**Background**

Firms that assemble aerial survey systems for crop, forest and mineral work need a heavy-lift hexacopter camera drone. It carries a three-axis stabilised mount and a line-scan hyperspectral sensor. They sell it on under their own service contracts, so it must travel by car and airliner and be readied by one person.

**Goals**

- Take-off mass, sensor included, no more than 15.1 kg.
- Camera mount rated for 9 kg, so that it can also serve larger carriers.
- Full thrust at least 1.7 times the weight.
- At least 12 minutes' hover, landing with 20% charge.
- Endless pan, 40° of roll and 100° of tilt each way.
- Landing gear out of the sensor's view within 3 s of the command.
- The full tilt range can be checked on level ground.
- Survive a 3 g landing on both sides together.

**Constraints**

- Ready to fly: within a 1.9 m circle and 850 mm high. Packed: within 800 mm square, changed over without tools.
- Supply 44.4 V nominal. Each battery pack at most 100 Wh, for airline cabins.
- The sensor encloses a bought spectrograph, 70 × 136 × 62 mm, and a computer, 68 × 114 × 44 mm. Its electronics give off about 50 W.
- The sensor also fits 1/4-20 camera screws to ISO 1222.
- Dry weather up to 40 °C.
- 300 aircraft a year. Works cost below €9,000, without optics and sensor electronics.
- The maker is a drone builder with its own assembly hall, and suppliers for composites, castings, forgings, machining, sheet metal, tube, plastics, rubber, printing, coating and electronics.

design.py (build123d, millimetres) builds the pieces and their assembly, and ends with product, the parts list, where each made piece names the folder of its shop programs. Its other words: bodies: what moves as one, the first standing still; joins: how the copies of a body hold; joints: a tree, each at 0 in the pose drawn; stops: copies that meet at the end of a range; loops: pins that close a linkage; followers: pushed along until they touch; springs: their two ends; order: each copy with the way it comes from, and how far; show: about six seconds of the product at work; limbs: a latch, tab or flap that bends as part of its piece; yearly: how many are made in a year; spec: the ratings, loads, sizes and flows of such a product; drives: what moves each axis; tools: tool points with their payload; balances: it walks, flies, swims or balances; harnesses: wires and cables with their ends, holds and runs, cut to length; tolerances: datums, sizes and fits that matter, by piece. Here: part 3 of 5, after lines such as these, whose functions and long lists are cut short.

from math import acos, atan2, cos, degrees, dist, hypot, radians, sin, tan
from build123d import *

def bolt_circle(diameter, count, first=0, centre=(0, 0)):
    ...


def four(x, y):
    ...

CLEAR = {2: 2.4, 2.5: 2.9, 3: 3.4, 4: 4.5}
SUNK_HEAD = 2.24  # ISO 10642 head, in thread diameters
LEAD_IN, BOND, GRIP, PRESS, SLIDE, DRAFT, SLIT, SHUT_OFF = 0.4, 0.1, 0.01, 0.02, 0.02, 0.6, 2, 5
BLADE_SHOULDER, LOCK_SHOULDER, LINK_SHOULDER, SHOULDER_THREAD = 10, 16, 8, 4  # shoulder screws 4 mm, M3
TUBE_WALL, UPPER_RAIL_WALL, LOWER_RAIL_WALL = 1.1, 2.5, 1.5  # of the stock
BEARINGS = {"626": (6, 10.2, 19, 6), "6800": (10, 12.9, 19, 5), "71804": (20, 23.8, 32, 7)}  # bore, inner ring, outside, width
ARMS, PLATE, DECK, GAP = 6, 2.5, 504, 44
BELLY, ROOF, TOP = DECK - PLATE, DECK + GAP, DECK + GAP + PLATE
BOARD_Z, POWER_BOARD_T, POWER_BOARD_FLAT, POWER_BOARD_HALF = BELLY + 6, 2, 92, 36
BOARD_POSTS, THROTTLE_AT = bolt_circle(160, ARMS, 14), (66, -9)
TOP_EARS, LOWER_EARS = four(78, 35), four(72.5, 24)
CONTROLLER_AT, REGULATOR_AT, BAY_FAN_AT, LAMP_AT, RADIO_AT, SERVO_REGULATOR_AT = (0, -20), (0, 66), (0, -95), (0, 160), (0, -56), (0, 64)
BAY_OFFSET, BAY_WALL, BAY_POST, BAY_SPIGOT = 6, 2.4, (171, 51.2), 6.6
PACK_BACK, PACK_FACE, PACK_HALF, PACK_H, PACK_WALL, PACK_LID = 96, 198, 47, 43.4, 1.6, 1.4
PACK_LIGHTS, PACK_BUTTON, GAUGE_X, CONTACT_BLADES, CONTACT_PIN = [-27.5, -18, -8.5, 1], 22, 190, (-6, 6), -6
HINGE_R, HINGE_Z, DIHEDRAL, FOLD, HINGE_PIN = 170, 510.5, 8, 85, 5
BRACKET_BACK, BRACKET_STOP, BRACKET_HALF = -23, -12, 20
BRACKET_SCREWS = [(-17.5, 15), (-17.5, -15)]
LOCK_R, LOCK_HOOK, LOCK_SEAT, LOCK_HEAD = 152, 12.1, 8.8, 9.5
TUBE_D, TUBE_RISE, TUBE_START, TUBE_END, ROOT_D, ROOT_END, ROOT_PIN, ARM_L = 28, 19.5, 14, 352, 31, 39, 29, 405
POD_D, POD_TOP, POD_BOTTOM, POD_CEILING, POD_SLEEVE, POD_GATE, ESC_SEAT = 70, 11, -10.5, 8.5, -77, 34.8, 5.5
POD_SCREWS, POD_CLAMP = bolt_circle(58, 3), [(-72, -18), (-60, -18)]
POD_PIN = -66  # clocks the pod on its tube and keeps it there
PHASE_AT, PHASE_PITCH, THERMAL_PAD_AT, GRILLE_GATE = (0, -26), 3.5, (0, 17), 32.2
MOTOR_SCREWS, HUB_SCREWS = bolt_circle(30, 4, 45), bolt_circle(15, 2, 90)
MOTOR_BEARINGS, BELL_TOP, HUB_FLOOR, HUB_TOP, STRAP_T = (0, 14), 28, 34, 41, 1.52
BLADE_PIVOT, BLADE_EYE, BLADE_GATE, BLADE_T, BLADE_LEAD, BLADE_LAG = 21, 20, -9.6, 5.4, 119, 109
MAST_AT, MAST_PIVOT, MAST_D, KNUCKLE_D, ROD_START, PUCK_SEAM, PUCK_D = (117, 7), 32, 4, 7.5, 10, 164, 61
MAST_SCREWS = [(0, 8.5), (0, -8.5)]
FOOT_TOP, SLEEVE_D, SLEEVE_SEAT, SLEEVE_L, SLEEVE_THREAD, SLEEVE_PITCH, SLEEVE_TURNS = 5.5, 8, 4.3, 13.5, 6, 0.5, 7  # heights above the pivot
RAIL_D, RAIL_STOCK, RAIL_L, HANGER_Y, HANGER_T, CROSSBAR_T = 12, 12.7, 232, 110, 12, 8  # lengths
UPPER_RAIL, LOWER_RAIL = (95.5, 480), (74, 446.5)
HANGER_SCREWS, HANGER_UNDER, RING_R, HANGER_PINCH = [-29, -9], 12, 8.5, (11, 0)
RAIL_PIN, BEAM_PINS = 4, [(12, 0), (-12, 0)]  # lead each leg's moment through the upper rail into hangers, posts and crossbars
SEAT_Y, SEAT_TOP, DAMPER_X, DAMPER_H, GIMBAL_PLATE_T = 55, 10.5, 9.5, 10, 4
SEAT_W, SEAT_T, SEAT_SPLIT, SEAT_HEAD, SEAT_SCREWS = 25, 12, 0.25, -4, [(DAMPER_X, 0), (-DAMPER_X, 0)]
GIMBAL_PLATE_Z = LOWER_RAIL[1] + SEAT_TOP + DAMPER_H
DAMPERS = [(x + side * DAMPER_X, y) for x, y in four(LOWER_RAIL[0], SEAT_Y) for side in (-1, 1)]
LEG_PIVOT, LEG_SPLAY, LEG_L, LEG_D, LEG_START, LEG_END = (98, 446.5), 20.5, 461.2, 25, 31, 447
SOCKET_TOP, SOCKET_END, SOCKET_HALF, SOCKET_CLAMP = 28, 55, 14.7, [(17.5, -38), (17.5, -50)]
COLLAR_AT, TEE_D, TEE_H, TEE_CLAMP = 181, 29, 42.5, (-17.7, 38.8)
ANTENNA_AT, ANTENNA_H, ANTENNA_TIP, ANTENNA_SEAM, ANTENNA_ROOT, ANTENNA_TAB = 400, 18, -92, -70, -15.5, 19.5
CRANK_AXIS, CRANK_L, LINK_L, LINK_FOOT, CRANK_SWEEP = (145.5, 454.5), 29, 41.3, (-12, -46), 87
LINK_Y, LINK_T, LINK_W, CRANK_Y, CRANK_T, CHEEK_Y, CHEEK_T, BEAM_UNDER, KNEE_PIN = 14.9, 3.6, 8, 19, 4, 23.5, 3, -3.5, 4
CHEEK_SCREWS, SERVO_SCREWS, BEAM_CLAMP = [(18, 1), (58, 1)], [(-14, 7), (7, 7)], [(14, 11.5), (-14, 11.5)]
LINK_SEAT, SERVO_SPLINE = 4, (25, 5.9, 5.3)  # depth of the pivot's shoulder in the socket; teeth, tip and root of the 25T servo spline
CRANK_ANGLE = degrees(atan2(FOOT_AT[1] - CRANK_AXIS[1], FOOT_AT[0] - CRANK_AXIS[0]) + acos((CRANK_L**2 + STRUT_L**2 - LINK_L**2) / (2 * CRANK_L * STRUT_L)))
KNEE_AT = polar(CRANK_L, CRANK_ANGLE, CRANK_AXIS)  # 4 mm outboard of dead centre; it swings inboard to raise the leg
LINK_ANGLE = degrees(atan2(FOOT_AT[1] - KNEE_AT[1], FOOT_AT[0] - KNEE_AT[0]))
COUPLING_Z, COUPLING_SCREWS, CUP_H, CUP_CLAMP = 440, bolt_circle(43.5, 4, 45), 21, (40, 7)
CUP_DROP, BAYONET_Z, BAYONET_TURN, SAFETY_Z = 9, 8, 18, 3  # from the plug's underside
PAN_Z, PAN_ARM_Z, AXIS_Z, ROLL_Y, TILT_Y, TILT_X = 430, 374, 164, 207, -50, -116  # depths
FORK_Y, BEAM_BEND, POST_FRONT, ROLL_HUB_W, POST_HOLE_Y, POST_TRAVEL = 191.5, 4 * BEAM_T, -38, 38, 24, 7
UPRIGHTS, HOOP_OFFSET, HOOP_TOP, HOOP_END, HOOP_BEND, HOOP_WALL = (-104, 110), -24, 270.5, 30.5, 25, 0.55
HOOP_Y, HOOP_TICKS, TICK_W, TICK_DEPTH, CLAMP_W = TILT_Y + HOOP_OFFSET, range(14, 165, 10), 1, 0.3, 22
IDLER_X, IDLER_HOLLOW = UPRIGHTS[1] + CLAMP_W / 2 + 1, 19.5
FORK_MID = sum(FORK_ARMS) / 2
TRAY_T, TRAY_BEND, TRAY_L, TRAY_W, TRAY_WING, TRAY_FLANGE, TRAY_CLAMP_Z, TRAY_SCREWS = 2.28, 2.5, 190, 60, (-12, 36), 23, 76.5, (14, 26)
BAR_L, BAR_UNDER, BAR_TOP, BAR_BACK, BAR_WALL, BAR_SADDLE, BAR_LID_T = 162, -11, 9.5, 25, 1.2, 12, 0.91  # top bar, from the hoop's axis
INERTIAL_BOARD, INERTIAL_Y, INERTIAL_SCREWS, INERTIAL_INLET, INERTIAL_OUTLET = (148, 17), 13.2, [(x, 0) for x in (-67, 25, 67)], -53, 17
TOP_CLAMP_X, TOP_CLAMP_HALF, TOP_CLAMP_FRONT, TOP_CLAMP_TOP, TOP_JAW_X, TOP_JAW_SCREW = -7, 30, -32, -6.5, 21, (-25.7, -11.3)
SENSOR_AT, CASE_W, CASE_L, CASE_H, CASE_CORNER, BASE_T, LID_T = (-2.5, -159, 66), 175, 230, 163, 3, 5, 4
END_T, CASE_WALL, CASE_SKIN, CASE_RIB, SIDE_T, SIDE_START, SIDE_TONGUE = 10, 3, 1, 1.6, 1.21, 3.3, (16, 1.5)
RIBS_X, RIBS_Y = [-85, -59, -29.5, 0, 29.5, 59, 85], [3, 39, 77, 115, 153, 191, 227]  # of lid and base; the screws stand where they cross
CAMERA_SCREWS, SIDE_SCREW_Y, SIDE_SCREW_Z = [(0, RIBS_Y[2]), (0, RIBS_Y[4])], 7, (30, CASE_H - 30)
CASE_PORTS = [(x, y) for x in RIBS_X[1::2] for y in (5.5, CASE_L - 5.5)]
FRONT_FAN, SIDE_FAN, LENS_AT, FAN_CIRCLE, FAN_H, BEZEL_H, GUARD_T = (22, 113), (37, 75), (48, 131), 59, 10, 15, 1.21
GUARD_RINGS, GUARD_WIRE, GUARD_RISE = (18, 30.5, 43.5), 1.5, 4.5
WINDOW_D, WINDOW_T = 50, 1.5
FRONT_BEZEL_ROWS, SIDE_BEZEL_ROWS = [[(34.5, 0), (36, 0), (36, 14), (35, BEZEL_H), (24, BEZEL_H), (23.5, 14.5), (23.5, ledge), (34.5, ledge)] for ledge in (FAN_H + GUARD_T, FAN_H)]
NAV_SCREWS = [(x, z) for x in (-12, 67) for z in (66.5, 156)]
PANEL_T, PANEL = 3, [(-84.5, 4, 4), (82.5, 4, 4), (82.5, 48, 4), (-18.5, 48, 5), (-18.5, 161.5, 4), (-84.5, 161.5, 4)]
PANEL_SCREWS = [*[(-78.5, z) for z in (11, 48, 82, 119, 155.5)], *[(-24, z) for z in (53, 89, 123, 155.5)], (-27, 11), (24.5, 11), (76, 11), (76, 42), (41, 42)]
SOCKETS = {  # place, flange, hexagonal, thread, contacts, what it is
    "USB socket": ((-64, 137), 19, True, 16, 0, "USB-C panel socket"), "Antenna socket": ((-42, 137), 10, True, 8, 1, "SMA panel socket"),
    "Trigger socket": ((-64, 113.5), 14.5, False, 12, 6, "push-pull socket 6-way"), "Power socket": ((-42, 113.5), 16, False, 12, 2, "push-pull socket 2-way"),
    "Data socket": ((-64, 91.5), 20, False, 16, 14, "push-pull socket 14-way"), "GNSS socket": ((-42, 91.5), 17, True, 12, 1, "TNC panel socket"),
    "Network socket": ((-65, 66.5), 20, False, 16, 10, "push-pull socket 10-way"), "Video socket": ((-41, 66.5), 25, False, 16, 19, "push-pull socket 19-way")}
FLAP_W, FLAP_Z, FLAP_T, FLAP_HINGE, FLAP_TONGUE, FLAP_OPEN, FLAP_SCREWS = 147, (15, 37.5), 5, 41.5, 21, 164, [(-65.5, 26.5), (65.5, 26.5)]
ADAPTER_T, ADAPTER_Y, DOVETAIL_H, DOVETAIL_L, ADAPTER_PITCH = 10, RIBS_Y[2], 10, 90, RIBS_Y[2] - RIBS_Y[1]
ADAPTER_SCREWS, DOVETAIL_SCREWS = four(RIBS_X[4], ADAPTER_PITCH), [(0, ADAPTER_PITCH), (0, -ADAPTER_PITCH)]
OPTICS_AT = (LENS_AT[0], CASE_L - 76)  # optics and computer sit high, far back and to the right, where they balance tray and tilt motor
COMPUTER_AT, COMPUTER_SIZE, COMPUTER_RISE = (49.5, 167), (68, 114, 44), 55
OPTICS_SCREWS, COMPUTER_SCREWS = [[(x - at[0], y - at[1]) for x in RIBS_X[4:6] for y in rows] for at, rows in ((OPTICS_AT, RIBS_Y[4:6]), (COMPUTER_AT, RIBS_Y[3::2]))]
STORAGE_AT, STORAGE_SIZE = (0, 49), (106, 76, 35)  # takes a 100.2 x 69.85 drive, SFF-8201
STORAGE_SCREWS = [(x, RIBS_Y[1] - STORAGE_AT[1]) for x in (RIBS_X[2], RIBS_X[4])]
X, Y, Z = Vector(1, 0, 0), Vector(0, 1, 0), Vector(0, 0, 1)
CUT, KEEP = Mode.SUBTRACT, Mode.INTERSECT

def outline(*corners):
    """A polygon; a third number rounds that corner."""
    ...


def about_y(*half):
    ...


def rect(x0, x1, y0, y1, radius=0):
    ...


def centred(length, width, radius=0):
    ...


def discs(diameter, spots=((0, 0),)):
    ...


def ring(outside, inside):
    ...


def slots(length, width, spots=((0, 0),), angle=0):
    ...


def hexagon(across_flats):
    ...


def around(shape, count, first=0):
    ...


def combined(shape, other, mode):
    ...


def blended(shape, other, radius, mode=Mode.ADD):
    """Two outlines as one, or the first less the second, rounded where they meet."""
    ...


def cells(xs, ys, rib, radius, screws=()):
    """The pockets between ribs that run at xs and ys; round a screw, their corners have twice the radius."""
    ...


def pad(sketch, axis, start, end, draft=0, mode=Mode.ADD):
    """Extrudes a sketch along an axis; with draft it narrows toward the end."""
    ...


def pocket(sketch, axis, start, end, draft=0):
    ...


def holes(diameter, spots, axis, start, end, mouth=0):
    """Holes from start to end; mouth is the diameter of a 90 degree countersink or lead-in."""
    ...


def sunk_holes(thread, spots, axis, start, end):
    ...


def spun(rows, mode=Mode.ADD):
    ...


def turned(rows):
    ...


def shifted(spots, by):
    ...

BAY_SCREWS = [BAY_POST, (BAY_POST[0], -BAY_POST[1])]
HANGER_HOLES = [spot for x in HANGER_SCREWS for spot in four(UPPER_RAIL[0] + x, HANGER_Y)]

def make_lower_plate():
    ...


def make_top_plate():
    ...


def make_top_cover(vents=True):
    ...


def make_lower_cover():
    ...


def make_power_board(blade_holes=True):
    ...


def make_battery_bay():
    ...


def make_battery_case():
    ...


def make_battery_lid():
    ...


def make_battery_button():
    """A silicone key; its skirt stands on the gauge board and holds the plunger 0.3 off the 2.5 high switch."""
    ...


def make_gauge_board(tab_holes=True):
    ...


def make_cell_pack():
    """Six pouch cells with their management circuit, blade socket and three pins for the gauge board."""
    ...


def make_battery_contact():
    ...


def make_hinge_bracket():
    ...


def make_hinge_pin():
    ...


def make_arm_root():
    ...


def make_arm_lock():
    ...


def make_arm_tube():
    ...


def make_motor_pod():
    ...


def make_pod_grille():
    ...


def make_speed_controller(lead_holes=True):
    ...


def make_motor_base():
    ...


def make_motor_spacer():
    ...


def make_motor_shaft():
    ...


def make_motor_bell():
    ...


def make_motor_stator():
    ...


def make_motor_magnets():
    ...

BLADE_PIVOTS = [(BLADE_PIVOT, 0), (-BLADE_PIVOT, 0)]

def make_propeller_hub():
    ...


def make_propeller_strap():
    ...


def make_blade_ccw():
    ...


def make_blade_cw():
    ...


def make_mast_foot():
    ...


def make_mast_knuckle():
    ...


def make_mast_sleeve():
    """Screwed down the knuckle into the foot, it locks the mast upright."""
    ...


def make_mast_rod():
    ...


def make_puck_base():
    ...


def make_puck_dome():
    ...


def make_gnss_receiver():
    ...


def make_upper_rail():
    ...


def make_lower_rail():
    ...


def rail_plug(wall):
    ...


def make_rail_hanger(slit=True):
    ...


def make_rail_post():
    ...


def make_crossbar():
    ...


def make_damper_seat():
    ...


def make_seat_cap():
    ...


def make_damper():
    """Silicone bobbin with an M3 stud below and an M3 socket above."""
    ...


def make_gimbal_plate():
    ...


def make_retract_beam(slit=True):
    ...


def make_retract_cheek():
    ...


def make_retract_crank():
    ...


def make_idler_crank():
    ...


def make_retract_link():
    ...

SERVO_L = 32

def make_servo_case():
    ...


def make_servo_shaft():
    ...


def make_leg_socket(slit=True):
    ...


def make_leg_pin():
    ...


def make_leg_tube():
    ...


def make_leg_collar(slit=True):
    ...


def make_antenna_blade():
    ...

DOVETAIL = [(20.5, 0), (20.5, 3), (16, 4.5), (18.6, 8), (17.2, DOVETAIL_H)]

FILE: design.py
def make_dovetail_plate():
    with BuildPart() as plate:
        pad(about_y(*DOVETAIL), "y", -DOVETAIL_L / 2, DOVETAIL_L / 2)
        pocket(centred(28, 2 * ADAPTER_PITCH - 12, 5), "z", 0, DOVETAIL_H - 1.5)
        sunk_holes(4, DOVETAIL_SCREWS, "z", DOVETAIL_H, 0)
    return plate.part


# ---------------------------------------------------------------- Sensor

DOVETAIL_X = TOP_CLAMP_X - SENSOR_AT[0]
FEED_AT = (RIBS_X[2] / 2, (RIBS_Y[4] + RIBS_Y[5]) / 2)  # grommet in the lid
SIDE_FAN_SCREWS = bolt_circle(FAN_CIRCLE, 4, 180, SIDE_FAN)  # the first goes into the front wall, the others into clinch nuts
SIDE_SCREWS = [(y, z) for y in (SIDE_SCREW_Y, CASE_L - SIDE_SCREW_Y) for z in SIDE_SCREW_Z]


def make_adapter_plate():
    tapped = shifted(DOVETAIL_SCREWS, (DOVETAIL_X, 0))
    rooms = Sketch(cells([-48, DOVETAIL_X, 48], [-49, 0, 49], CASE_RIB, 4.1))
    lugs = slots(30, 11, [(x, 1.25 * y) for x, y in ADAPTER_SCREWS + tapped], 90)
    with BuildPart() as plate:
        pad(centred(98, 100, 3), "z", 0, ADAPTER_T)
        chamfer(plate.edges().group_by(Axis.Z)[-1], 1)
        pocket(blended(rooms, lugs, 4.1, CUT), "z", 0, ADAPTER_T - 1.5)
        sunk_holes(3, ADAPTER_SCREWS, "z", ADAPTER_T, 0)
        holes(4, tapped, "z", 0, ADAPTER_T)
    return plate.part


def end_lugs(*more):
    """Where the screws of lid, base and sides go into an end wall."""
    upright = [Pos(x, z) * centred(6.5, 16, 1) for x, _ in CASE_PORTS[::2] for z in (0, CASE_H)]
    level = [Pos(x, z) * centred(15, 5.5, 1) for x, z in [*[(side * CASE_W / 2, z) for side in (-1, 1) for z in SIDE_SCREW_Z], *more]]
    return Sketch(upright + level)


END_ROOM_X, END_ROOM_Z = CASE_W / 2 - SIDE_T - 1.2, (1.2, CASE_H - 1.2)


def end_wall(lugs):
    """A shallow tray with its outer face at y 0, rebated for the two sides."""
    half, rebate = CASE_W / 2, SIDE_START - 0.1
    pad(about_y((half, 0, CASE_CORNER), (half, rebate), (half - SIDE_T, rebate), (half - SIDE_T, END_T)), "z", 0, CASE_H)
    pocket(blended(rect(-END_ROOM_X, END_ROOM_X, *END_ROOM_Z, 3.3), lugs, 3.3, CUT), "y", END_T, CASE_WALL)
    holes(3, CASE_PORTS[::2], "z", 0, 9)
    holes(3, CASE_PORTS[::2], "z", CASE_H, CASE_H - 9)
    for side in (-1, 1):
        holes(2, SIDE_SCREWS[:2], "x", side * half, side * (half - 8))


def make_sensor_front():
    half = CASE_W / 2
    with BuildPart() as front:
        end_wall(end_lugs((half, SIDE_FAN[1])))
        pocket(combined(outline((-7, 48, 4), (78, 48, 4), (78, 150, 4), (56, 150, 4), (56, 79, 30), (-7, 79, 4)), discs(7, NAV_SCREWS), CUT), "y", CASE_WALL, CASE_SKIN)
        pocket(outline((-74.5, 15.5, 5), (72, 15.5, 5), (72, 37.5, 5), (-29, 37.5, 5), (-29, 151, 5), (-74.5, 151, 5)), "y", 0, CASE_WALL)  # behind sockets and flap
        pocket(discs(46, [FRONT_FAN]), "y", 0, CASE_WALL)
        holes(2.5, PANEL_SCREWS + bolt_circle(FAN_CIRCLE, 4, 0, FRONT_FAN), "y", 0, CASE_WALL)
        sunk_holes(2, NAV_SCREWS, "y", 0, CASE_WALL)
        holes(2.5, SIDE_FAN_SCREWS[:1], "x", half, half - 8)
    return front.part


def make_sensor_back():
    lens, x, (low, high) = (-LENS_AT[0], LENS_AT[1]), END_ROOM_X + CASE_RIB / 2, END_ROOM_Z
    rooms = cells([-x, lens[0] + 28, 33, x], [low - CASE_RIB / 2, 50, lens[1] - 28, high + CASE_RIB / 2], CASE_RIB, 3.3)
    with BuildPart() as back:
        end_wall(end_lugs())
        pocket(blended(Sketch([room for room in rooms if not room.is_inside(lens)]), end_lugs(), 3.3, CUT), "y", CASE_WALL, CASE_SKIN)
        pocket(discs(46, [lens]), "y", 0, CASE_WALL)
        pocket(discs(WINDOW_D + 2 * BOND, [lens]), "y", 0, WINDOW_T + 0.5)
    return back.part


def side_sheet():
    inset, tongue = SIDE_TONGUE
    pad(rect(SIDE_START, CASE_L - SIDE_START, 0.1, CASE_H - 0.1), "z", 0, SIDE_T)
    pad(rect(inset, CASE_L - inset, -tongue, CASE_H + tongue, 1), "z", 0, SIDE_T)  # lies in the rebates of lid and base
    holes(3.1, SIDE_SCREWS, "z", SIDE_T, 0, 2 * SUNK_HEAD)  # wide, so that the countersink leaves a land


def make_sensor_side():
    with BuildPart() as side:
        side_sheet()
    return side.part


def make_sensor_vent_side():
    with BuildPart() as side:
        side_sheet()
        pocket(discs(46, [SIDE_FAN]), "z", 0, SIDE_T)
        holes(CLEAR[2.5], SIDE_FAN_SCREWS[:1], "z", 0, SIDE_T)
        holes(4.2, SIDE_FAN_SCREWS[1:], "z", 0, SIDE_T)
    return side.part


def ribbed_plate(outside, screws):
    """Lid or base, from its inner face at z 0 to its outside."""
    way, (inset, tongue) = outside / abs(outside), SIDE_TONGUE
    pad(rect(-CASE_W / 2, CASE_W / 2, 0, CASE_L, CASE_CORNER), "z", 0, outside)
    pocket(Sketch(cells(RIBS_X, RIBS_Y, CASE_RIB, 5, CASE_PORTS + screws)), "z", 0, outside - way * CASE_SKIN)
    for side in (-1, 1):
        pocket(rect(side * (CASE_W / 2 - SIDE_T), side * CASE_W, inset - 5.5, CASE_L - inset + 5.5, 5), "z", 0, way * (tongue + 0.2))


def make_sensor_base():
    with BuildPart() as base:
        ribbed_plate(-BASE_T, CAMERA_SCREWS + UNIT_SCREWS)
        chamfer(base.edges().group_by(Axis.Z)[0], 2)
        holes(CLEAR[3], CASE_PORTS[::2], "z", 0, -BASE_T)
        holes(6.35, CAMERA_SCREWS, "z", 0, -BASE_T)  # 1/4-20, ISO 1222
        sunk_holes(3, UNIT_SCREWS + CASE_PORTS[1::2], "z", -BASE_T, 0)
    return base.part


UNIT_SCREWS = shifted(COMPUTER_SCREWS, COMPUTER_AT) + shifted(STORAGE_SCREWS, STORAGE_AT)


def make_sensor_lid():
    optics, adapter = shifted(OPTICS_SCREWS, OPTICS_AT), shifted(ADAPTER_SCREWS, (0, ADAPTER_Y))
    with BuildPart() as lid:
        ribbed_plate(LID_T, optics + adapter)
        chamfer(lid.edges().group_by(Axis.Z)[-1], 0.5)
        sunk_holes(3, CASE_PORTS + optics, "z", LID_T, 0)
        holes(3, adapter, "z", 0, LID_T)
        holes(12, [FEED_AT], "z", 0, LID_T)
    return lid.part


HINGE_BLOCKS = [(side * (FLAP_TONGUE + 9.2), FLAP_HINGE) for side in (-1, 1)]


def make_connector_panel():
    with BuildPart() as panel:
        pad(outline(*PANEL), "y", 0, -PANEL_T)
        chamfer(panel.edges().group_by(Axis.Y)[0], 0.8)
        holes(CLEAR[2.5], PANEL_SCREWS, "y", 0, -PANEL_T)
        holes(5.5, PANEL_SCREWS, "y", -1.5, -PANEL_T)
        for place, _, _, thread, *_ in SOCKETS.values():
            holes(thread, [place], "y", 0, -PANEL_T)
        pocket(rect(-53, 53, 19, 34, 5), "y", 0, -PANEL_T)  # drive bay
        pocket(Pos(0, FLAP_HINGE) * centred(2 * FLAP_TONGUE + 2, 6, 1.7), "y", -PANEL_T, 0.6 - PANEL_T)  # room for the flap's knuckle
        holes(3, FLAP_SCREWS, "y", 0, -PANEL_T)
        sunk_holes(2, HINGE_BLOCKS, "y", 0, -PANEL_T)
    return panel.part


def knuckle_section():
    half = FLAP_T / 2
    return about_y((half, -half), (half, half - 1.2), (half - 1.2, half))


def make_flap():
    low, high = (z - FLAP_HINGE for z in FLAP_Z)
    with BuildPart() as flap:
        pad(rect(-FLAP_W / 2, FLAP_W / 2, low, high, 5), "y", -FLAP_T / 2, FLAP_T / 2)
        pad(rect(-FLAP_TONGUE, FLAP_TONGUE, high, 0), "y", -FLAP_T / 2, FLAP_T / 2)
        pad(knuckle_section(), "x", -FLAP_TONGUE, FLAP_TONGUE)
        pocket(rect(-59, 59, low + 2, high - 2, 4), "y", FLAP_T / 2, 1.2 - FLAP_T / 2)
        holes(CLEAR[3], shifted(FLAP_SCREWS, (0, -FLAP_HINGE)), "y", -FLAP_T, FLAP_T)
        for side in (-1, 1):
            holes(2.1, [(0, 0)], "x", side * FLAP_TONGUE, side * (FLAP_TONGUE - 6))
    return flap.part


def make_flap_hinge():
    with BuildPart() as hinge:
        pad(rect(-9, 3, -FLAP_T / 2, FLAP_T / 2, 0.8), "y", -FLAP_T / 2, FLAP_T / 2)
        holes(2.05, [(0, 0)], "x", -9, -4)
        holes(2, [(0, 0)], "y", -FLAP_T, FLAP_T)
    return hinge.part


FAN_SCREWS = bolt_circle(FAN_CIRCLE, 4)


def make_fan_bezel():
    with BuildPart() as bezel:
        spun(FRONT_BEZEL_ROWS)
        sunk_holes(2.5, FAN_SCREWS, "z", BEZEL_H, 11)
    return bezel.part


def make_side_bezel():
    with BuildPart() as bezel:
        spun(SIDE_BEZEL_ROWS)
        holes(CLEAR[2.5], FAN_SCREWS, "z", BEZEL_H, FAN_H)
    return bezel.part


def make_fan_guard():
    with BuildPart() as guard:
        pad(ring(54, 50), "z", 0, GUARD_T)
        pad(around(slots(9.5, 6.5, [(FAN_CIRCLE / 2 - 1, 0)]), 4), "z", 0, GUARD_T)
        for diameter in GUARD_RINGS:
            pad(ring(diameter + GUARD_WIRE, diameter - GUARD_WIRE), "z", 0, GUARD_T)
        pad(around(rect(9, 26, -GUARD_WIRE / 2, GUARD_WIRE / 2), 4), "z", 0, GUARD_T)
        pad(around(Pos(9, 9) * combined(ring(19.5, 16.5), rect(-10, 0, -10, 0), KEEP), 2), "z", 0, GUARD_T)
        holes(CLEAR[2.5], FAN_SCREWS, "z", 0, GUARD_T)
    return guard.part


def make_wire_guard():
    """Three rings welded on two cranked wires, whose ends are flattened into eyes."""
    radius, foot, knee, bend = GUARD_WIRE / 2, FAN_CIRCLE / 2 - 3.2, FAN_CIRCLE / 2 - 5, 7
    with BuildPart() as guard:
        pad(discs(8, FAN_SCREWS), "z", 0, GUARD_WIRE)
        for side in (-1, 1):
            with BuildLine() as path:
                FilletPolyline((side * foot, 0, radius), (side * knee, 0, GUARD_RISE), (side * bend, 0, GUARD_RISE), radius=2)
                RadiusArc((side * bend, 0, GUARD_RISE), (0, side * bend, GUARD_RISE), bend)
                FilletPolyline((0, side * bend, GUARD_RISE), (0, side * knee, GUARD_RISE), (0, side * foot, radius), radius=2)
            sweep(Plane(path.wire() @ 0, Y, path.wire() % 0) * discs(GUARD_WIRE).face(), path.wire())
        with Locations((0, 0, GUARD_RISE + 0.8 * GUARD_WIRE)):
            for diameter in GUARD_RINGS:
                Torus(diameter / 2, radius, rotation=(0, 0, 45))
        holes(CLEAR[2.5], FAN_SCREWS, "z", 0, GUARD_WIRE)
    return guard.part


def fan(frame, opening, screws, screw_hole):
    with BuildPart() as unit:
        pad(frame, "z", 0, FAN_H)
        pocket(ring(opening, 18), "z", 0, FAN_H)
        pad(around(rect(8, opening / 2 + 1, -1, 1), 3), "z", 0, 1.2)
        pad(around(outline((8, -2), (opening / 2 - 1, 0), (opening / 2 - 3, 8), (8, 2)), 7), "z", 4, 6)
        holes(screw_hole, screws, "z", 0, FAN_H)
    return unit.part


def panel_socket(name):
    _, flange, hexagonal, thread, contacts, _ = SOCKETS[name]
    with BuildPart() as socket:
        pad(hexagon(flange) if hexagonal else discs(flange), "z", 0, 2.5)
        pad(discs(thread), "z", 0, -12)
        if contacts:
            pad(ring(0.72 * flange, 0.6 * flange), "z", 2.5, 4.5)
            pad(discs(1, bolt_circle(0.4 * flange * (contacts > 1), contacts)), "z", 2.5, 4)
        else:
            pocket(slots(8.8, 3), "z", 2.5, -4)
    return socket.part


def make_navigation_board():
    with BuildPart() as board:
        pad(rect(-16, 71, 62.5, 160, 2), "y", 25, 26.6)
        pad(rect(22, 67, 90, 135, 2), "y", 26.6, 44)
        pad(discs(5, NAV_SCREWS), "y", CASE_WALL, 25)
        holes(2, NAV_SCREWS, "y", CASE_WALL, 11)
    return board.part


def make_spectrograph():
    """Detector, grating housing and objective, hanging from four bosses."""
    axis = [(0, LENS_AT[1] - CASE_H)]
    with BuildPart() as unit:
        pad(rect(-35, 35, -62, -2, 4), "y", -45, 62)
        pad(Pos(axis[0]) * centred(29, 29, 3), "y", -45, -65)
        pad(discs(44, axis), "y", 62, 71)
        pad(discs(9, OPTICS_SCREWS), "z", -2, 0)
        pocket(discs(36, axis), "y", 71, 68)
        holes(3, OPTICS_SCREWS, "z", 0, -8)
    return unit.part


def make_computer():
    with BuildPart() as unit:
        pad(centred(*COMPUTER_SIZE[:2], 3), "z", COMPUTER_RISE, COMPUTER_RISE + COMPUTER_SIZE[2])
        pad(discs(7, COMPUTER_SCREWS), "z", 0, COMPUTER_RISE)
        holes(3, COMPUTER_SCREWS, "z", 0, 8)
    return unit.part


# ---------------------------------------------------------------- Bought units and standard parts


def cased_unit(length, width, height, tapped=()):
    with BuildPart() as unit:
        pad(centred(length, width, min(3, width / 4, length / 4)), "z", 0, height)
        if height > 5:
            chamfer(unit.edges().group_by(Axis.Z)[-1], min(1, width / 5))
        if tapped:
            holes(3, tapped, "z", 0, 8)
    return unit.part


def sleeve(outside, inside, height):
    return turned([(inside / 2, 0), (outside / 2, 0), (outside / 2, height), (inside / 2, height)])


def bearing_rings(name):
    inside, shoulder, outside, width = BEARINGS[name]
    return sleeve(shoulder, inside, width), sleeve(outside, shoulder + 0.4, width)


def headed(head, shank, key):
    """A screw from the outlines of its head and shank, with a hexagon socket."""
    with BuildPart() as piece:
        spun(head + shank)
        if key:
            pocket(hexagon(key), "z", head[0][1], head[0][1] - 0.55 * key)
    return piece.part


def shank(d, length, start=0):
    return [(d / 2, start), (d / 2, 0.12 * d - length), (0.38 * d, -length), (0, -length)]

def screw(name):
    """The standard screw that a piece is bought as."""
    standard, size = BOUGHT[name]["bought"].split()[:2]
    d, length = map(float, size.lstrip("M").split("x"))
    key = {2: 1.3, 2.5: 1.5, 2.9: 2, 3: 2, 4: 2.5}[d]
    if standard == "ISO10642":
        return headed([(0, 0), (SUNK_HEAD * d / 2, 0)], shank(d, length, (1 - SUNK_HEAD) * d / 2), key)
    if standard == "ISO4026":
        return headed([(0, 0)], shank(d, length), d / 2)
    if standard == "ISO4762":
        radius = {2: 1.9, 2.5: 2.25, 3: 2.75, 4: 3.5}[d]
        return headed([(0, d), (radius - 0.25, d), (radius, d - 0.25), (radius, 0)], shank(d, length), key + 0.5)
    radius, height = {2.5: (2.35, 1.4), 2.9: (2.75, 2.4), 3: (2.85, 1.65), 4: (3.8, 2.2)}[d]
    return headed([(0, height), (0.65 * radius, height, 0.3 * radius), (radius, 0.25 * height), (radius, 0)], shank(d, length), key)


def shoulder_screw(length, thread=SHOULDER_THREAD, play=0):
    return headed([(0, 1.8), (3.1, 1.8), (3.5, 1.4), (3.5, 0), (2 - play / 2, 0), (2 - play / 2, -length)], shank(3, length + thread, -length), 2)


def thumb_screw(d, length, head, height):
    return headed([(0, height), (head / 2 - 0.5, height), (head / 2, height - 0.5), (head / 2, 0)], shank(d, length), 2.5)


def dowel(d, length):
    return turned([(0, 0), (0.4 * d, 0), (d / 2, 0.1 * d), (d / 2, length - 0.1 * d), (0.4 * d, length), (0, length)])


def e_clip(groove, outside, thickness):
    with BuildPart() as clip:
        pad(ring(outside, groove), "z", 0, thickness)
        pocket(rect(0, outside, -0.42 * groove, 0.42 * groove), "z", 0, thickness)
    return clip.part


def clinch_nut(d):
    return turned([(d / 2, -0.9), (2.1, -0.9), (2.1, 0), (3.15, 0), (3.15, 1.5), (d / 2, 1.5)])


def lock_nut():
    with BuildPart() as nut:
        pad(hexagon(5), "z", 0, 2)
        pad(discs(4.5), "z", 2, 2.75)
        holes(2.5, [(0, 0)], "z", 0, 3)
    return nut.part


def make_shaft_clip():
    """DIN 471, for a 6 mm shaft."""
    with BuildPart() as clip:
        pad(discs(7.9, [(-0.3, 0)]), "z", 0, 0.7)
        pad(rect(2, 5.6, -2.9, 2.9, 1), "z", 0, 0.7)
        pocket(discs(5.7), "z", 0, 0.7)
        pocket(rect(0, 6, -0.4, 0.4), "z", 0, 0.7)
        holes(1.2, [(4.2, 1.6), (4.2, -1.6)], "z", 0, 0.7)
    return clip.part


def make_cable_bush():
    return turned([(3.1, -8), (3.8, -8), (4.1, -7), (4.1, 0), (5, 0), (5, 1), (3.1, 1, 0.8)])


def make_grommet():
    return turned([(2.2, -1.2), (8, -1.2), (8, 0), (6, 0), (6, CASE_SKIN), (6.7, CASE_SKIN), (6, CASE_SKIN + 1.2), (2.2, CASE_SKIN + 1.2)])


def standard(size, *names):
    return {name: {"bought": size, "finish": "blackened steel"} for name in names}


def unit(what, grams, finish="#232326 plastic", material="ABS", **more):
    return {"bought": what, "grams": grams, "finish": finish, "material": material, **more}


def thread(male, d, pitch, start, end):
    return {"male": male, "d": d, "pitch": pitch, "from": list(start), "to": list(end)}


def stud(what, grams, d, pitch, start, end, finish="blackened steel"):
    return unit(what, grams, finish, "stainless steel 304", threads=[thread(True, d, pitch, (0, 0, -start), (0, 0, -end))])


def feet(spots, depth=8):
    return [thread(False, 3, 0.5, (x, y, 0), (x, y, depth)) for x, y in spots]


BOUGHT = {
    **standard("ISO7380 M3x8", "Bracket screw", "Motor screw", "Damper screw", "Seat clamp screw"),
    **standard("ISO7380 M3x6", "Board screw", "Cover screw", "Spigot screw"),
    **standard("ISO7380 M3x10", "Coupling screw", "Cup screw"),
    **standard("ISO7380 M3x12", "Mast pivot screw"),
    **standard("ISO7380 M3x20", "Hub screw"),
    **standard("ISO7380 M3x25", "Post screw"),
    **standard("ISO7380 M2.5x8", "Cheek screw"),
    **standard("ISO7380 M2.5x6", "Driver board screw"),
    **standard("ISO7380 M2.5x5", "Panel screw", "Top bar screw"),
    **standard("ISO7380 M2.5x4", "Retainer screw"),
    **standard("ISO4762 M2.5x8", "Hanger clamp screw", "Beam clamp screw", "Socket clamp screw", "Collar screw", "Left clamp screw"),
    **standard("ISO4762 M2.5x10", "Pod clamp screw", "Drive cap screw"),
    **standard("ISO4762 M2.5x14", "Tee clamp screw"),
    **standard("ISO4762 M2.5x20", "Pan clamp screw"),
    **standard("ISO4762 M2.5x35", "Servo screw"),
    **standard("ISO4762 M3x16", "Tilt clamp screw"),
    **standard("ISO4762 M3x10", "Roll hub screw"),
    **standard("ISO10642 M2x6", "Side screw"),
    **standard("ISO10642 M2x8", "Flap hinge screw"),
    **standard("ISO10642 M2.5x8", "Hanger screw", "Mast foot screw", "Bay fan screw", "Tray screw"),
    **standard("ISO10642 M2.5x20", "Grille screw"),
    **standard("ISO10642 M3x10", "Unit screw", "Lid screw", "Optics screw"),
    **standard("ISO10642 M3x12", "Rear base screw"),
    **standard("ISO10642 M3x14", "Adapter screw"),
    **standard("ISO10642 M4x16", "Dovetail screw"),
    **standard("ISO4026 M4x20", "Post stop screw"),
    **standard("ISO10511 M2.5", "Tee nut"),
    **standard("TAPPING 2.9x9.5", "Bay screw"),
    **{name: {"bought": size, "finish": "stainless steel"} for name, size in {
        "Cup clamp screw": "ISO7380 M4x14", "Upright screw": "ISO7380 M4x10", "Right clamp screw": "ISO4762 M3x12", "Base screw": "ISO7380 M3x12", "Bezel screw": "ISO10642 M2.5x18",
        "Navigation screw": "ISO10642 M2x8", "Top clamp screw": "ISO4762 M2x4", "Clinch nut": "CLINCH M3", "Board standoff": "STANDOFF M3x6", "Hinge clip": "DIN6799 3.2", "Leg clip": "DIN6799 3.2",
        "Root pin": "ISO2338 3x30", "Pod pin": "ISO2338 3x30", "Knee pin": "ISO2338 4x45", "Rail pin": "ISO2338 4x18", "Crank stub": "ISO2338 6x8", "Flap pin": "ISO2338 2x10",
        "Large bayonet pin": "ISO2338 4x6", "Small bayonet pin": "ISO2338 3x6", "Guard screw": "ISO4762 M2.5x25", "Side clinch nut": "CLINCH M2.5",
        "Motor bearing inner": "BEARING 626", "Motor bearing outer": "BEARING 626", "Idler bearing inner": "BEARING 6800", "Idler bearing outer": "BEARING 6800"}.items()},
    "Lock wave washer": unit("wave washer 9 x 4.3 x 0.2, free height 0.9, 38 N/mm", 0.1, "stainless steel", "stainless spring steel 301"),
    "Blade wave washer": unit("wave washer 9 x 4.3 x 0.25, free height 1.2, 75 N/mm", 0.1, "stainless steel", "stainless spring steel 301"),
    **{f"Drive bearing {race}": unit("angular-contact ball bearing 71804 AC, 20 x 32 x 7", 9, "stainless steel", "bearing steel 100Cr6") for race in ("inner", "outer")},  # in pairs, back to back
    "Blade washer": {"bought": "NYLON M4", "finish": "black plastic"},
    "Blade pivot": {**stud("shoulder screw 4 f9 x 10, M3, class 12.9", 1.5, 3, 0.5, BLADE_SHOULDER, BLADE_SHOULDER + SHOULDER_THREAD), "material": "alloy steel 42CrMo4"},
    "Lock pivot": stud("shoulder screw 4 x 16, M3", 2, 3, 0.5, LOCK_SHOULDER, LOCK_SHOULDER + SHOULDER_THREAD),
    "Link pivot": {**stud("shoulder screw 4 x 8, M3, class 12.9", 1.4, 3, 0.5, LINK_SHOULDER, LINK_SHOULDER + SHOULDER_THREAD), "material": "alloy steel 42CrMo4"},
    "Shaft clip": unit("circlip DIN 471 6 x 0.7", 0.1, "blackened steel", "spring steel", flexible=True),
    "Safety screw": stud("knurled screw M3x8", 2, 3, 0.5, 0, 8),
    "Pan thumb screw": stud("knurled screw M4x16", 4, 4, 0.7, 0, 16),
    "Dovetail thumb screw": stud("knurled screw M3x16", 2, 3, 0.5, 0, 16),
    "Wing lever": stud("adjustable clamping lever M3x10", 3, 3, 0.5, 0, 10),
    "Flap screw": stud("knurled screw M3x8", 4, 3, 0.5, 0, 8, "stainless steel"),
    "Camera screw": stud("camera screw 1/4-20 x 7", 4, 6.35, 1.27, 0, 7),
    "Motor stator": unit("frameless brushless outrunner motor 6010, 130 rpm/V, 50 V 25 A", 112, "copper", "copper"),
    "Motor magnets": unit("frameless brushless outrunner motor 6010, 130 rpm/V, 50 V 25 A", 44, "#2a2a2d paint", "mild steel S235"),
    "Drive stator": unit("frameless brushless gimbal torque motor 6313, 48 V, 15 ohm, 1 N m/A, 0.9 A rated, 2.5 A peak", 145, "copper", "copper"),
    "Drive magnets": unit("frameless brushless gimbal torque motor 6313, 48 V, 15 ohm, 1 N m/A, 0.9 A rated, 2.5 A peak", 78, "blackened steel", "mild steel S235"),
    "Encoder magnet": unit("diametrically magnetised ring magnet 26 x 13 x 1.5, N48H", 4.5, "nickel", "mild steel S235"),
    "Servo case": unit("geared servo actuator 24 V, 400:1, 2 N m at 0.7 A, 6 N m at 2.1 A, 25T spline, with potentiometer", 70, "#1d1d20 paint", "aluminium 6061-T6"),
    "Servo shaft": unit("geared servo actuator 24 V, 400:1, 2 N m at 0.7 A, 6 N m at 2.1 A, 25T spline, with potentiometer", 4, "stainless steel", "steel C45"),
    "Slip ring stator": unit("capsule slip ring 12.5 mm, 6 ways, 60 V 2.5 A", 7),
    "Slip ring rotor": unit("capsule slip ring 12.5 mm, 6 ways, 60 V 2.5 A", 2),
    "Upper contacts": unit("spring contact block, 6 ways, 60 V 5 A", 3),
    "Lower contacts": unit("contact block with 6 concentric rings, 60 V 5 A", 2),
    "Cell pack": unit("lithium polymer battery 6S 22.2 V 4500 mAh with fuse, protection circuit, thermistor, precharged output switch, isolated CAN and blade socket", 520, "aluminium"),
    "Battery contact": unit("blade connector, 2 poles 60 V 60 A and 3 data poles", 6),
    "Thermal pad": unit("thermal pad 36 x 6 x 3.5", 2, "grey rubber", "silicone"),
    "Flight controller": unit("flight controller with inertial unit and barometer, 8.4 V 5 W", 66, "#55565a paint"),
    "Regulator": unit("step-down converter 52 V to 8.4 V 6 A", 45, "#55565a paint"),
    "Servo regulator": unit("step-down converter 52 V to 24 V 5 A", 45, "#55565a paint"),
    "Radio": unit("2.4 GHz control and video radio, 8.4 V 8 W", 70),
    "Status lamp": unit("LED status lamp 5 V 1 W", 13),
    "GNSS receiver": unit("GNSS receiver with patch antenna and compass, 5 V 0.5 W", 26, "green plastic"),
    "Dipole": unit("2.4 GHz printed dipole antenna", 3, "green plastic"),
    "Bay fan": unit("fan 40 x 10, 5 V 0.6 W", 14, threads=[thread(False, 2.5, 0.45, (x, y, 0), (x, y, 10)) for x, y in four(16, 16)]),
    "Sensor fan": unit("round-frame fan 50 x 10, 12 V 1.5 W", 24, "#0c0c0d plastic"),
    "Wire guard": unit("wire finger guard 50 mm", 8, "chrome", "mild steel S235"),
    "Rail plug": unit("end plug for a 12.7 x 2.5 tube", 0.3),
    "Lower rail plug": unit("end plug for a 12.7 x 1.5 tube", 0.4),
    "Damper": unit("silicone anti-vibration bobbin 12 x 10, M3", 3, "#3a3a3c rubber", "silicone", threads=[thread(True, 3, 0.5, (0, 0, 0), (0, 0, -5)), thread(False, 3, 0.5, (0, 0, DAMPER_H), (0, 0, 5))]),
    "Window": unit("optical window 50 x 1.5, coated", 7, "clear", "glass"),
    "Cable bush": unit("rubber cable bush for an 8 mm hole", 0.2, "black rubber", "rubber"),
    "Grommet": unit("rubber strain-relief grommet 12 x 4.4", 1, "black rubber", "rubber"),
    "Spectrograph": unit("line-scan spectrograph with detector and objective, 12 V 6 W", 620, "#1d1d20 paint", "aluminium 6061-T6", threads=feet(OPTICS_SCREWS, -8)),
    "Computer": unit("embedded computer on pillars, 22 V 35 W", 380, "aluminium", "aluminium 6061-T6", threads=feet(COMPUTER_SCREWS)),
    "Storage bay": unit("2.5 inch solid-state drive in a bay, 5 V 3 W", 90, "#55565a paint", "aluminium 6061-T6", threads=feet(STORAGE_SCREWS)),
    "Navigation board": unit("GNSS inertial navigation module on pillars, 12 V 4 W", 80, "green plastic", threads=[thread(False, 2, 0.4, (x, CASE_WALL, z), (x, 11, z)) for x, z in NAV_SCREWS]),
    **{name: stud(what, flange / 2, d, 1, 0, 12, "chrome") for name, (_, flange, _, d, _, what) in SOCKETS.items()},  # screwed into the panel, without their nuts
}

# ---------------------------------------------------------------- Places

WORLD, FLIP = Location(), Rot(180, 0, 0)
SPOKES = [Rot(0, 0, 60 * k) for k in range(ARMS)]
HINGES = [spoke * Pos(HINGE_R, 0, HINGE_Z) for spoke in SPOKES]
LOCKS = [spoke * Pos(LOCK_R, 0, TOP) for spoke in SPOKES]
BOOMS = [hinge * Rot(0, -DIHEDRAL, 0) for hinge in HINGES]
PODS = [boom * Pos(ARM_L, 0, TUBE_RISE) for boom in BOOMS]
MOTORS = [pod * Pos(0, 0, POD_TOP) for pod in PODS]
PROPS = [motor * Rot(0, 0, 90) for motor in MOTORS]
BLADES = [[prop * Rot(0, 0, half) * Pos(BLADE_PIVOT, 0, (HUB_FLOOR + HUB_TOP) / 2) for half in (0, 180)] for prop in PROPS]
BAYS = [spoke * Rot(0, 0, 30) * Pos(0, BAY_OFFSET, DECK) for spoke in SPOKES]
FOOT = Pos(*MAST_AT, TOP)
MAST = FOOT * Pos(0, 0, MAST_PIVOT)
PUCK = MAST * Pos(0, 0, PUCK_SEAM)

SIDES = [WORLD, Rot(0, 0, 180)]
BEAMS = [side * Pos(UPPER_RAIL[0], 0, UPPER_RAIL[1]) for side in SIDES]
RAILS = [side * Pos(LOWER_RAIL[0], 0, LOWER_RAIL[1]) for side in SIDES]
LEGS = [side * Pos(LEG_PIVOT[0], 0, LEG_PIVOT[1]) * Rot(0, -LEG_SPLAY, 0) for side in SIDES]
SKIDS = [leg * Pos(0, 0, -LEG_L) for leg in LEGS]
ANTENNAS = [leg * Pos(0, 0, -ANTENNA_AT) for leg in LEGS]
CRANKS = [side * Pos(CRANK_AXIS[0], 0, CRANK_AXIS[1]) * Rot(0, -CRANK_ANGLE, 0) for side in SIDES]
KNEES = [side * Pos(KNEE_AT[0], 0, KNEE_AT[1]) * Rot(0, -LINK_ANGLE, 0) for side in SIDES]
SERVOS = [Plane((side * CRANK_AXIS[0], CHEEK_Y + CHEEK_T, CRANK_AXIS[1]), X * side, -Y).location for side in (1, -1)]
HANGERS = [beam * Pos(0, y, 0) for beam in BEAMS for y in (HANGER_Y, -HANGER_Y)]
SEATS = [rail * Pos(0, y, 0) for rail in RAILS for y in (SEAT_Y, -SEAT_Y)]

DRIVES = PAN, ROLL, TILT = [Plane(*place).location for place in (((0, 0, PAN_Z), Y, -Z), ((0, ROLL_Y, AXIS_Z), Z, Y), ((TILT_X, TILT_Y, AXIS_Z), Y, -X))]
IDLER = Plane((IDLER_X, TILT_Y, AXIS_Z), Y, X).location
CUP = Pos(0, 0, COUPLING_Z - CUP_DROP)
POST = Plane((0, POST_FRONT, PAN_ARM_Z), Y, -X).location
FORK = Pos(0, FORK_Y, AXIS_Z)
FORK_SIDES = [FORK * Pos(FORK_MID - ROLL_HUB_W / 2, 0, 0) * Rot(0, 0, 180), FORK * Pos(FORK_MID + ROLL_HUB_W / 2, 0, 0) * FLIP]
ROTORS = [PAN * Rot(0, 0, 90), ROLL, TILT]
TILT_CLAMPS = [Pos(UPRIGHTS[0], TILT_Y, AXIS_Z), Pos(UPRIGHTS[1], TILT_Y, AXIS_Z) * Rot(0, 180, 0)]
TRAY_CLAMPS = [Pos(x, HOOP_Y, TRAY_CLAMP_Z) for x in UPRIGHTS]
TRAY = Pos(SENSOR_AT[0], HOOP_Y, SENSOR_AT[2] - BASE_T)
TOP_CLAMP = Pos(TOP_CLAMP_X, HOOP_Y, HOOP_TOP)
TOP_BAR = Pos(sum(UPRIGHTS) / 2, HOOP_Y, HOOP_TOP)
INERTIAL = TOP_BAR * Plane((0, INERTIAL_Y, (BAR_UNDER + BAR_TOP) / 2), X, Y).location
SENSOR = Pos(*SENSOR_AT)
FANS = [SENSOR * Plane((FRONT_FAN[0], 0, FRONT_FAN[1]), X, -Y).location, SENSOR * Plane((CASE_W / 2, *SIDE_FAN), Y, X).location]
FLAP = SENSOR * Pos(0, -PANEL_T - FLAP_T / 2, FLAP_HINGE)
FLAP_HINGES = [FLAP * Rot(0, half, 0) * Pos(HINGE_BLOCKS[1][0], 0, 0) for half in (0, 180)]
ADAPTER = SENSOR * Pos(0, ADAPTER_Y, CASE_H + LID_T)
SLIDER = ADAPTER * Pos(DOVETAIL_X, 0, ADAPTER_T)
OPTICS = SENSOR * Pos(*OPTICS_AT, CASE_H)
SOCKET_PLACES = {name: SENSOR * Plane((x, -PANEL_T, z), X, -Y).location for name, ((x, z), *_) in SOCKETS.items()}
ON_AXIS = [(0, 0)]


def each(places, piece):
    return [place * piece for place in places]


def fitted(places, spots, facing, level, piece):
    """Copies at the spots of each place, on a face at that level, with their own z along facing ("+x" to "-z")."""
    way = {"x": X, "y": Y, "z": Z}[facing[1]] * (1 if facing[0] == "+" else -1)
    points = [{"x": (level, a, b), "y": (a, level, b), "z": (a, b, level)}[facing[1]] for a, b in spots]
    return [place * Plane(point, z_dir=way).location * piece for place in (places if isinstance(places, list) else [places]) for point in points]


def both_sides(places, spots, level, piece):
    return [copy for place in places for facing, at in (("+y", level), ("-y", -level)) for copy in fitted(place, spots, facing, at, piece)]


def pairs(places, y, piece):
    return [place * Pos(0, side * y, 0) * piece for place in places for side in (1, -1)]


if __name__ == "__main__":
    motor_rings, drive_rings, idler_rings = bearing_rings("626"), bearing_rings("71804"), bearing_rings("6800")
    pin_clip, wave_washer = e_clip(3.2, 7, 0.6), sleeve(9, 4.3, 0.8)
    assembly = Compound(children=[
        Pos(0, 0, BELLY) * make_lower_plate(),  # Lower plate
        Pos(0, 0, ROOF) * make_top_plate(),  # Top plate
        Pos(0, 0, TOP) * make_top_cover(),  # Top cover
        Pos(0, 0, BELLY) * Rot(0, 180, 0) * make_lower_cover(),  # Lower cover
        *fitted(WORLD, TOP_EARS, "-z", ROOF, clinch_nut(3)),  # Clinch nut
        *fitted(WORLD, LOWER_EARS, "+z", DECK, clinch_nut(3)),  # Clinch nut
        *fitted(WORLD, TOP_EARS, "+z", TOP + 2, screw("Cover screw")),  # Cover screw
        *fitted(WORLD, LOWER_EARS, "-z", BELLY - 2, screw("Cover screw")),  # Cover screw
        *fitted(WORLD, BOARD_POSTS, "+z", BELLY, sleeve(4.2, 3, 6)),  # Board standoff
        Pos(0, 0, BOARD_Z) * make_power_board(),  # Power board
        *fitted(WORLD, BOARD_POSTS, "+z", BOARD_Z + POWER_BOARD_T, screw("Board screw")),  # Board screw
        *each(BAYS, Pos(POWER_BOARD_FLAT, 0, BOARD_Z + POWER_BOARD_T - DECK) * make_battery_contact()),  # Battery contact
        Pos(*CONTROLLER_AT, TOP) * cased_unit(64, 42, 20),  # Flight controller
        Pos(*REGULATOR_AT, TOP) * cased_unit(51, 34, 14),  # Regulator
        Pos(*SERVO_REGULATOR_AT, BELLY) * FLIP * cased_unit(51, 34, 14),  # Servo regulator
        Pos(*LAMP_AT, TOP) * cased_unit(27, 27, 8),  # Status lamp
        Pos(*RADIO_AT, BELLY) * FLIP * cased_unit(58, 44, 18),  # Radio
        Pos(*BAY_FAN_AT, TOP) * fan(centred(40, 40, 3), 37, four(16, 16), 2.5),  # Bay fan
        *fitted(Pos(*BAY_FAN_AT), four(16, 16)[::2], "-z", ROOF, screw("Bay fan screw")),  # Bay fan screw
        *each(BAYS, make_battery_bay()),  # Battery bay
        *fitted(BAYS, BAY_SCREWS, "-z", -PLATE, screw("Bay screw")),  # Bay screw
        *each(BAYS, make_battery_case()),  # Battery case
        *each(BAYS, Pos(0, 0, PACK_H - PACK_LID) * make_battery_lid()),  # Battery lid
        *each(BAYS, make_cell_pack()),  # Cell pack
        *each(BAYS, Plane((GAUGE_X, 0, PACK_H / 2), Y, X).location * make_gauge_board()),  # Gauge board
        *each(BAYS, Plane((GAUGE_X + 1.6, PACK_BUTTON, PACK_H / 2), Y, X).location * make_battery_button()),  # Battery button
        *each(HINGES, make_hinge_bracket()),  # Hinge bracket
        *fitted(HINGES, BRACKET_SCREWS, "-z", BELLY - HINGE_Z, screw("Bracket screw")),  # Bracket screw
        *fitted(HINGES, BRACKET_SCREWS, "+z", TOP - HINGE_Z, screw("Bracket screw")),  # Bracket screw
        *fitted(HINGES, ON_AXIS, "+y", BRACKET_HALF, make_hinge_pin()),  # Hinge pin
        *each(HINGES, Plane((0, -BRACKET_HALF - 0.15, 0), -X, -Y).location * pin_clip),  # Hinge clip
        *each(LOCKS, make_arm_lock()),  # Arm lock
        *fitted(LOCKS, ON_AXIS, "+z", LOCK_SEAT, sleeve(9, 4.3, LOCK_HEAD - LOCK_SEAT)),  # Lock wave washer
        *fitted(LOCKS, ON_AXIS, "+z", LOCK_HEAD, shoulder_screw(LOCK_SHOULDER)),  # Lock pivot
        *each(BOOMS, make_arm_root()),  # Arm root
        *each(BOOMS, Pos(TUBE_START, 0, TUBE_RISE) * make_arm_tube()),  # Arm tube
        *fitted(BOOMS, [(ROOT_PIN, TUBE_RISE)], "+y", -15, dowel(3, 30)),  # Root pin
        *each(PODS, make_motor_pod()),  # Motor pod
        *fitted(PODS, [(POD_PIN, 0)], "+z", -TUBE_D / 2, dowel(3, 30)),  # Pod pin
        *fitted(PODS, POD_CLAMP, "-y", -5, screw("Pod clamp screw")),  # Pod clamp screw
        *each(PODS, Pos(*THERMAL_PAD_AT, ESC_SEAT) * cased_unit(36, 6, 3.5)),  # Thermal pad
        *each(PODS, Pos(0, 0, ESC_SEAT) * FLIP * make_speed_controller()),  # Speed controller
        *each(PODS, Pos(0, 0, POD_BOTTOM) * make_pod_grille()),  # Pod grille
        *fitted(PODS, POD_SCREWS, "-z", POD_BOTTOM, screw("Grille screw")),  # Grille screw
        *each(MOTORS, make_motor_base()),  # Motor base
        *fitted(PODS, MOTOR_SCREWS, "-z", POD_CEILING, screw("Motor screw")),  # Motor screw
        *each(MOTORS, make_motor_stator()),  # Motor stator
        *[motor * Pos(0, 0, z) * motor_rings[0] for motor in MOTORS for z in MOTOR_BEARINGS],  # Motor bearing inner
        *[motor * Pos(0, 0, z) * motor_rings[1] for motor in MOTORS for z in MOTOR_BEARINGS],  # Motor bearing outer
        *each(MOTORS, Pos(0, 0, BEARINGS["626"][3]) * make_motor_spacer()),  # Motor spacer
        *each(MOTORS, make_motor_shaft()),  # Motor shaft
        *each(MOTORS, Pos(0, 0, -0.75) * make_shaft_clip()),  # Shaft clip
        *each(PROPS, make_motor_bell()),  # Motor bell
        *each(PROPS, make_motor_magnets()),  # Motor magnets
        *each(PROPS, make_propeller_hub()),  # Propeller hub
        *each(PROPS, Pos(0, 0, HUB_TOP) * make_propeller_strap()),  # Propeller strap
        *fitted(PROPS, HUB_SCREWS, "+z", HUB_TOP + STRAP_T, screw("Hub screw")),  # Hub screw
        *each(sum(BLADES[1::2], []), make_blade_ccw()),  # Blade CCW
        *each(sum(BLADES[::2], []), make_blade_cw()),  # Blade CW
        *fitted(PROPS, BLADE_PIVOTS, "+z", HUB_FLOOR, sleeve(9, 4.3, 0.8)),  # Blade washer
        *fitted(PROPS, BLADE_PIVOTS, "+z", HUB_TOP - 0.8, wave_washer),  # Blade wave washer
        *fitted(PROPS, BLADE_PIVOTS, "+z", HUB_TOP + STRAP_T, shoulder_screw(BLADE_SHOULDER, play=SLIDE)),  # Blade pivot
        FOOT * make_mast_foot(),  # Mast foot
        *fitted(FOOT, MAST_SCREWS, "-z", -PLATE, screw("Mast foot screw")),  # Mast foot screw
        *fitted(MAST, ON_AXIS, "-x", -6, screw("Mast pivot screw")),  # Mast pivot screw
        MAST * make_mast_knuckle(),  # Mast knuckle
        MAST * Pos(0, 0, SLEEVE_SEAT) * make_mast_sleeve(),  # Mast sleeve
        MAST * Pos(0, 0, ROD_START) * make_mast_rod(),  # Mast rod
        PUCK * make_puck_base(),  # Puck base
        PUCK * make_puck_dome(),  # Puck dome
        PUCK * Pos(0, 0, -3.4) * make_gnss_receiver(),  # GNSS receiver
        *each(HANGERS, make_rail_hanger()),  # Rail hanger
        *fitted(WORLD, HANGER_HOLES, "+z", DECK, screw("Hanger screw")),  # Hanger screw
        *fitted(HANGERS, [HANGER_PINCH], "-z", -4, screw("Hanger clamp screw")),  # Hanger clamp screw
        *each(BEAMS, make_upper_rail()),  # Upper rail
        *each(RAILS, make_lower_rail()),  # Lower rail
        *both_sides(BEAMS, ON_AXIS, RAIL_L / 2, rail_plug(UPPER_RAIL_WALL)),  # Rail plug
        *both_sides(RAILS, ON_AXIS, RAIL_L / 2, rail_plug(LOWER_RAIL_WALL)),  # Lower rail plug
        *each([rail * Pos(0, y, RING_R) for rail in RAILS for y in (HANGER_Y, -HANGER_Y)], make_rail_post()),  # Rail post
        *fitted(WORLD, four(LOWER_RAIL[0], HANGER_Y), "-z", LOWER_RAIL[1] - RING_R, screw("Post screw")),  # Post screw
        *pairs([Pos(0, 0, LOWER_RAIL[1])], HANGER_Y, make_crossbar()),  # Crossbar
        *each(SEATS, make_damper_seat()),  # Damper seat
        *each(SEATS, make_seat_cap()),  # Seat cap
        *fitted(SEATS, SEAT_SCREWS, "-z", SEAT_HEAD, screw("Seat clamp screw")),  # Seat clamp screw
        *fitted(WORLD, DAMPERS, "+z", GIMBAL_PLATE_Z - DAMPER_H, make_damper()),  # Damper
        Pos(0, 0, GIMBAL_PLATE_Z) * make_gimbal_plate(),  # Gimbal plate
        *fitted(WORLD, DAMPERS, "+z", GIMBAL_PLATE_Z + GIMBAL_PLATE_T, screw("Damper screw")),  # Damper screw
        *each(BEAMS, make_retract_beam()),  # Retract beam
        *fitted(HANGERS, ON_AXIS, "+z", -8.2, dowel(RAIL_PIN, 18)),  # Rail pin
        *fitted(BEAMS, BEAM_PINS, "+x", -RING_R, dowel(RAIL_PIN, 18)),  # Rail pin
        *fitted(BEAMS, BEAM_CLAMP, "-x", -4.5, screw("Beam clamp screw")),  # Beam clamp screw
        *pairs(BEAMS, CHEEK_Y + CHEEK_T / 2, make_retract_cheek()),  # Retract cheek
        *both_sides(BEAMS, CHEEK_SCREWS, CHEEK_Y + CHEEK_T, screw("Cheek screw")),  # Cheek screw
        *each(SERVOS, make_servo_case()),  # Servo case
        *each([servo * Rot(0, 0, side * CRANK_ANGLE) for servo, side in zip(SERVOS, (1, -1))], make_servo_shaft()),  # Servo shaft
        *fitted(SERVOS[0], SERVO_SCREWS, "-z", -SERVO_L, screw("Servo screw")),  # Servo screw
        *fitted(SERVOS[1] * FLIP, SERVO_SCREWS, "+z", SERVO_L, screw("Servo screw")),  # Servo screw
        *each([Pos(0, CRANK_Y + CRANK_T / 2, 0) * crank for crank in CRANKS], make_retract_crank()),  # Retract crank
        *each([Pos(0, -CRANK_Y - CRANK_T / 2, 0) * crank for crank in CRANKS], make_idler_crank()),  # Idler crank
        *fitted(WORLD, [CRANK_AXIS, (-CRANK_AXIS[0], CRANK_AXIS[1])], "-y", -CRANK_Y, dowel(6, 8)),  # Crank stub
        *fitted(KNEES, ON_AXIS, "+y", -22.5, dowel(KNEE_PIN, 45)),  # Knee pin
        *pairs(KNEES, LINK_Y + LINK_T / 2, make_retract_link()),  # Retract link
        *both_sides(LEGS, [LINK_FOOT], SOCKET_HALF - LINK_SEAT + LINK_SHOULDER, shoulder_screw(LINK_SHOULDER)),  # Link pivot
        *each(LEGS, make_leg_socket()),  # Leg socket
        *fitted(LEGS, SOCKET_CLAMP, "-y", -4.5, screw("Socket clamp screw")),  # Socket clamp screw
        *fitted(LEGS, ON_AXIS, "-y", -SOCKET_HALF, make_leg_pin()),  # Leg pin
        *each(LEGS, Plane((0, SOCKET_HALF + 0.15, 0), X, Y).location * pin_clip),  # Leg clip
        *each(LEGS, make_leg_tube()),  # Leg tube
        *each(LEGS, Pos(0, 0, -COLLAR_AT) * make_leg_collar()),  # Leg collar
        *fitted(LEGS, [(-18, -COLLAR_AT)], "-y", -4, screw("Collar screw")),  # Collar screw
        *each(ANTENNAS, make_antenna_blade()),  # Antenna blade
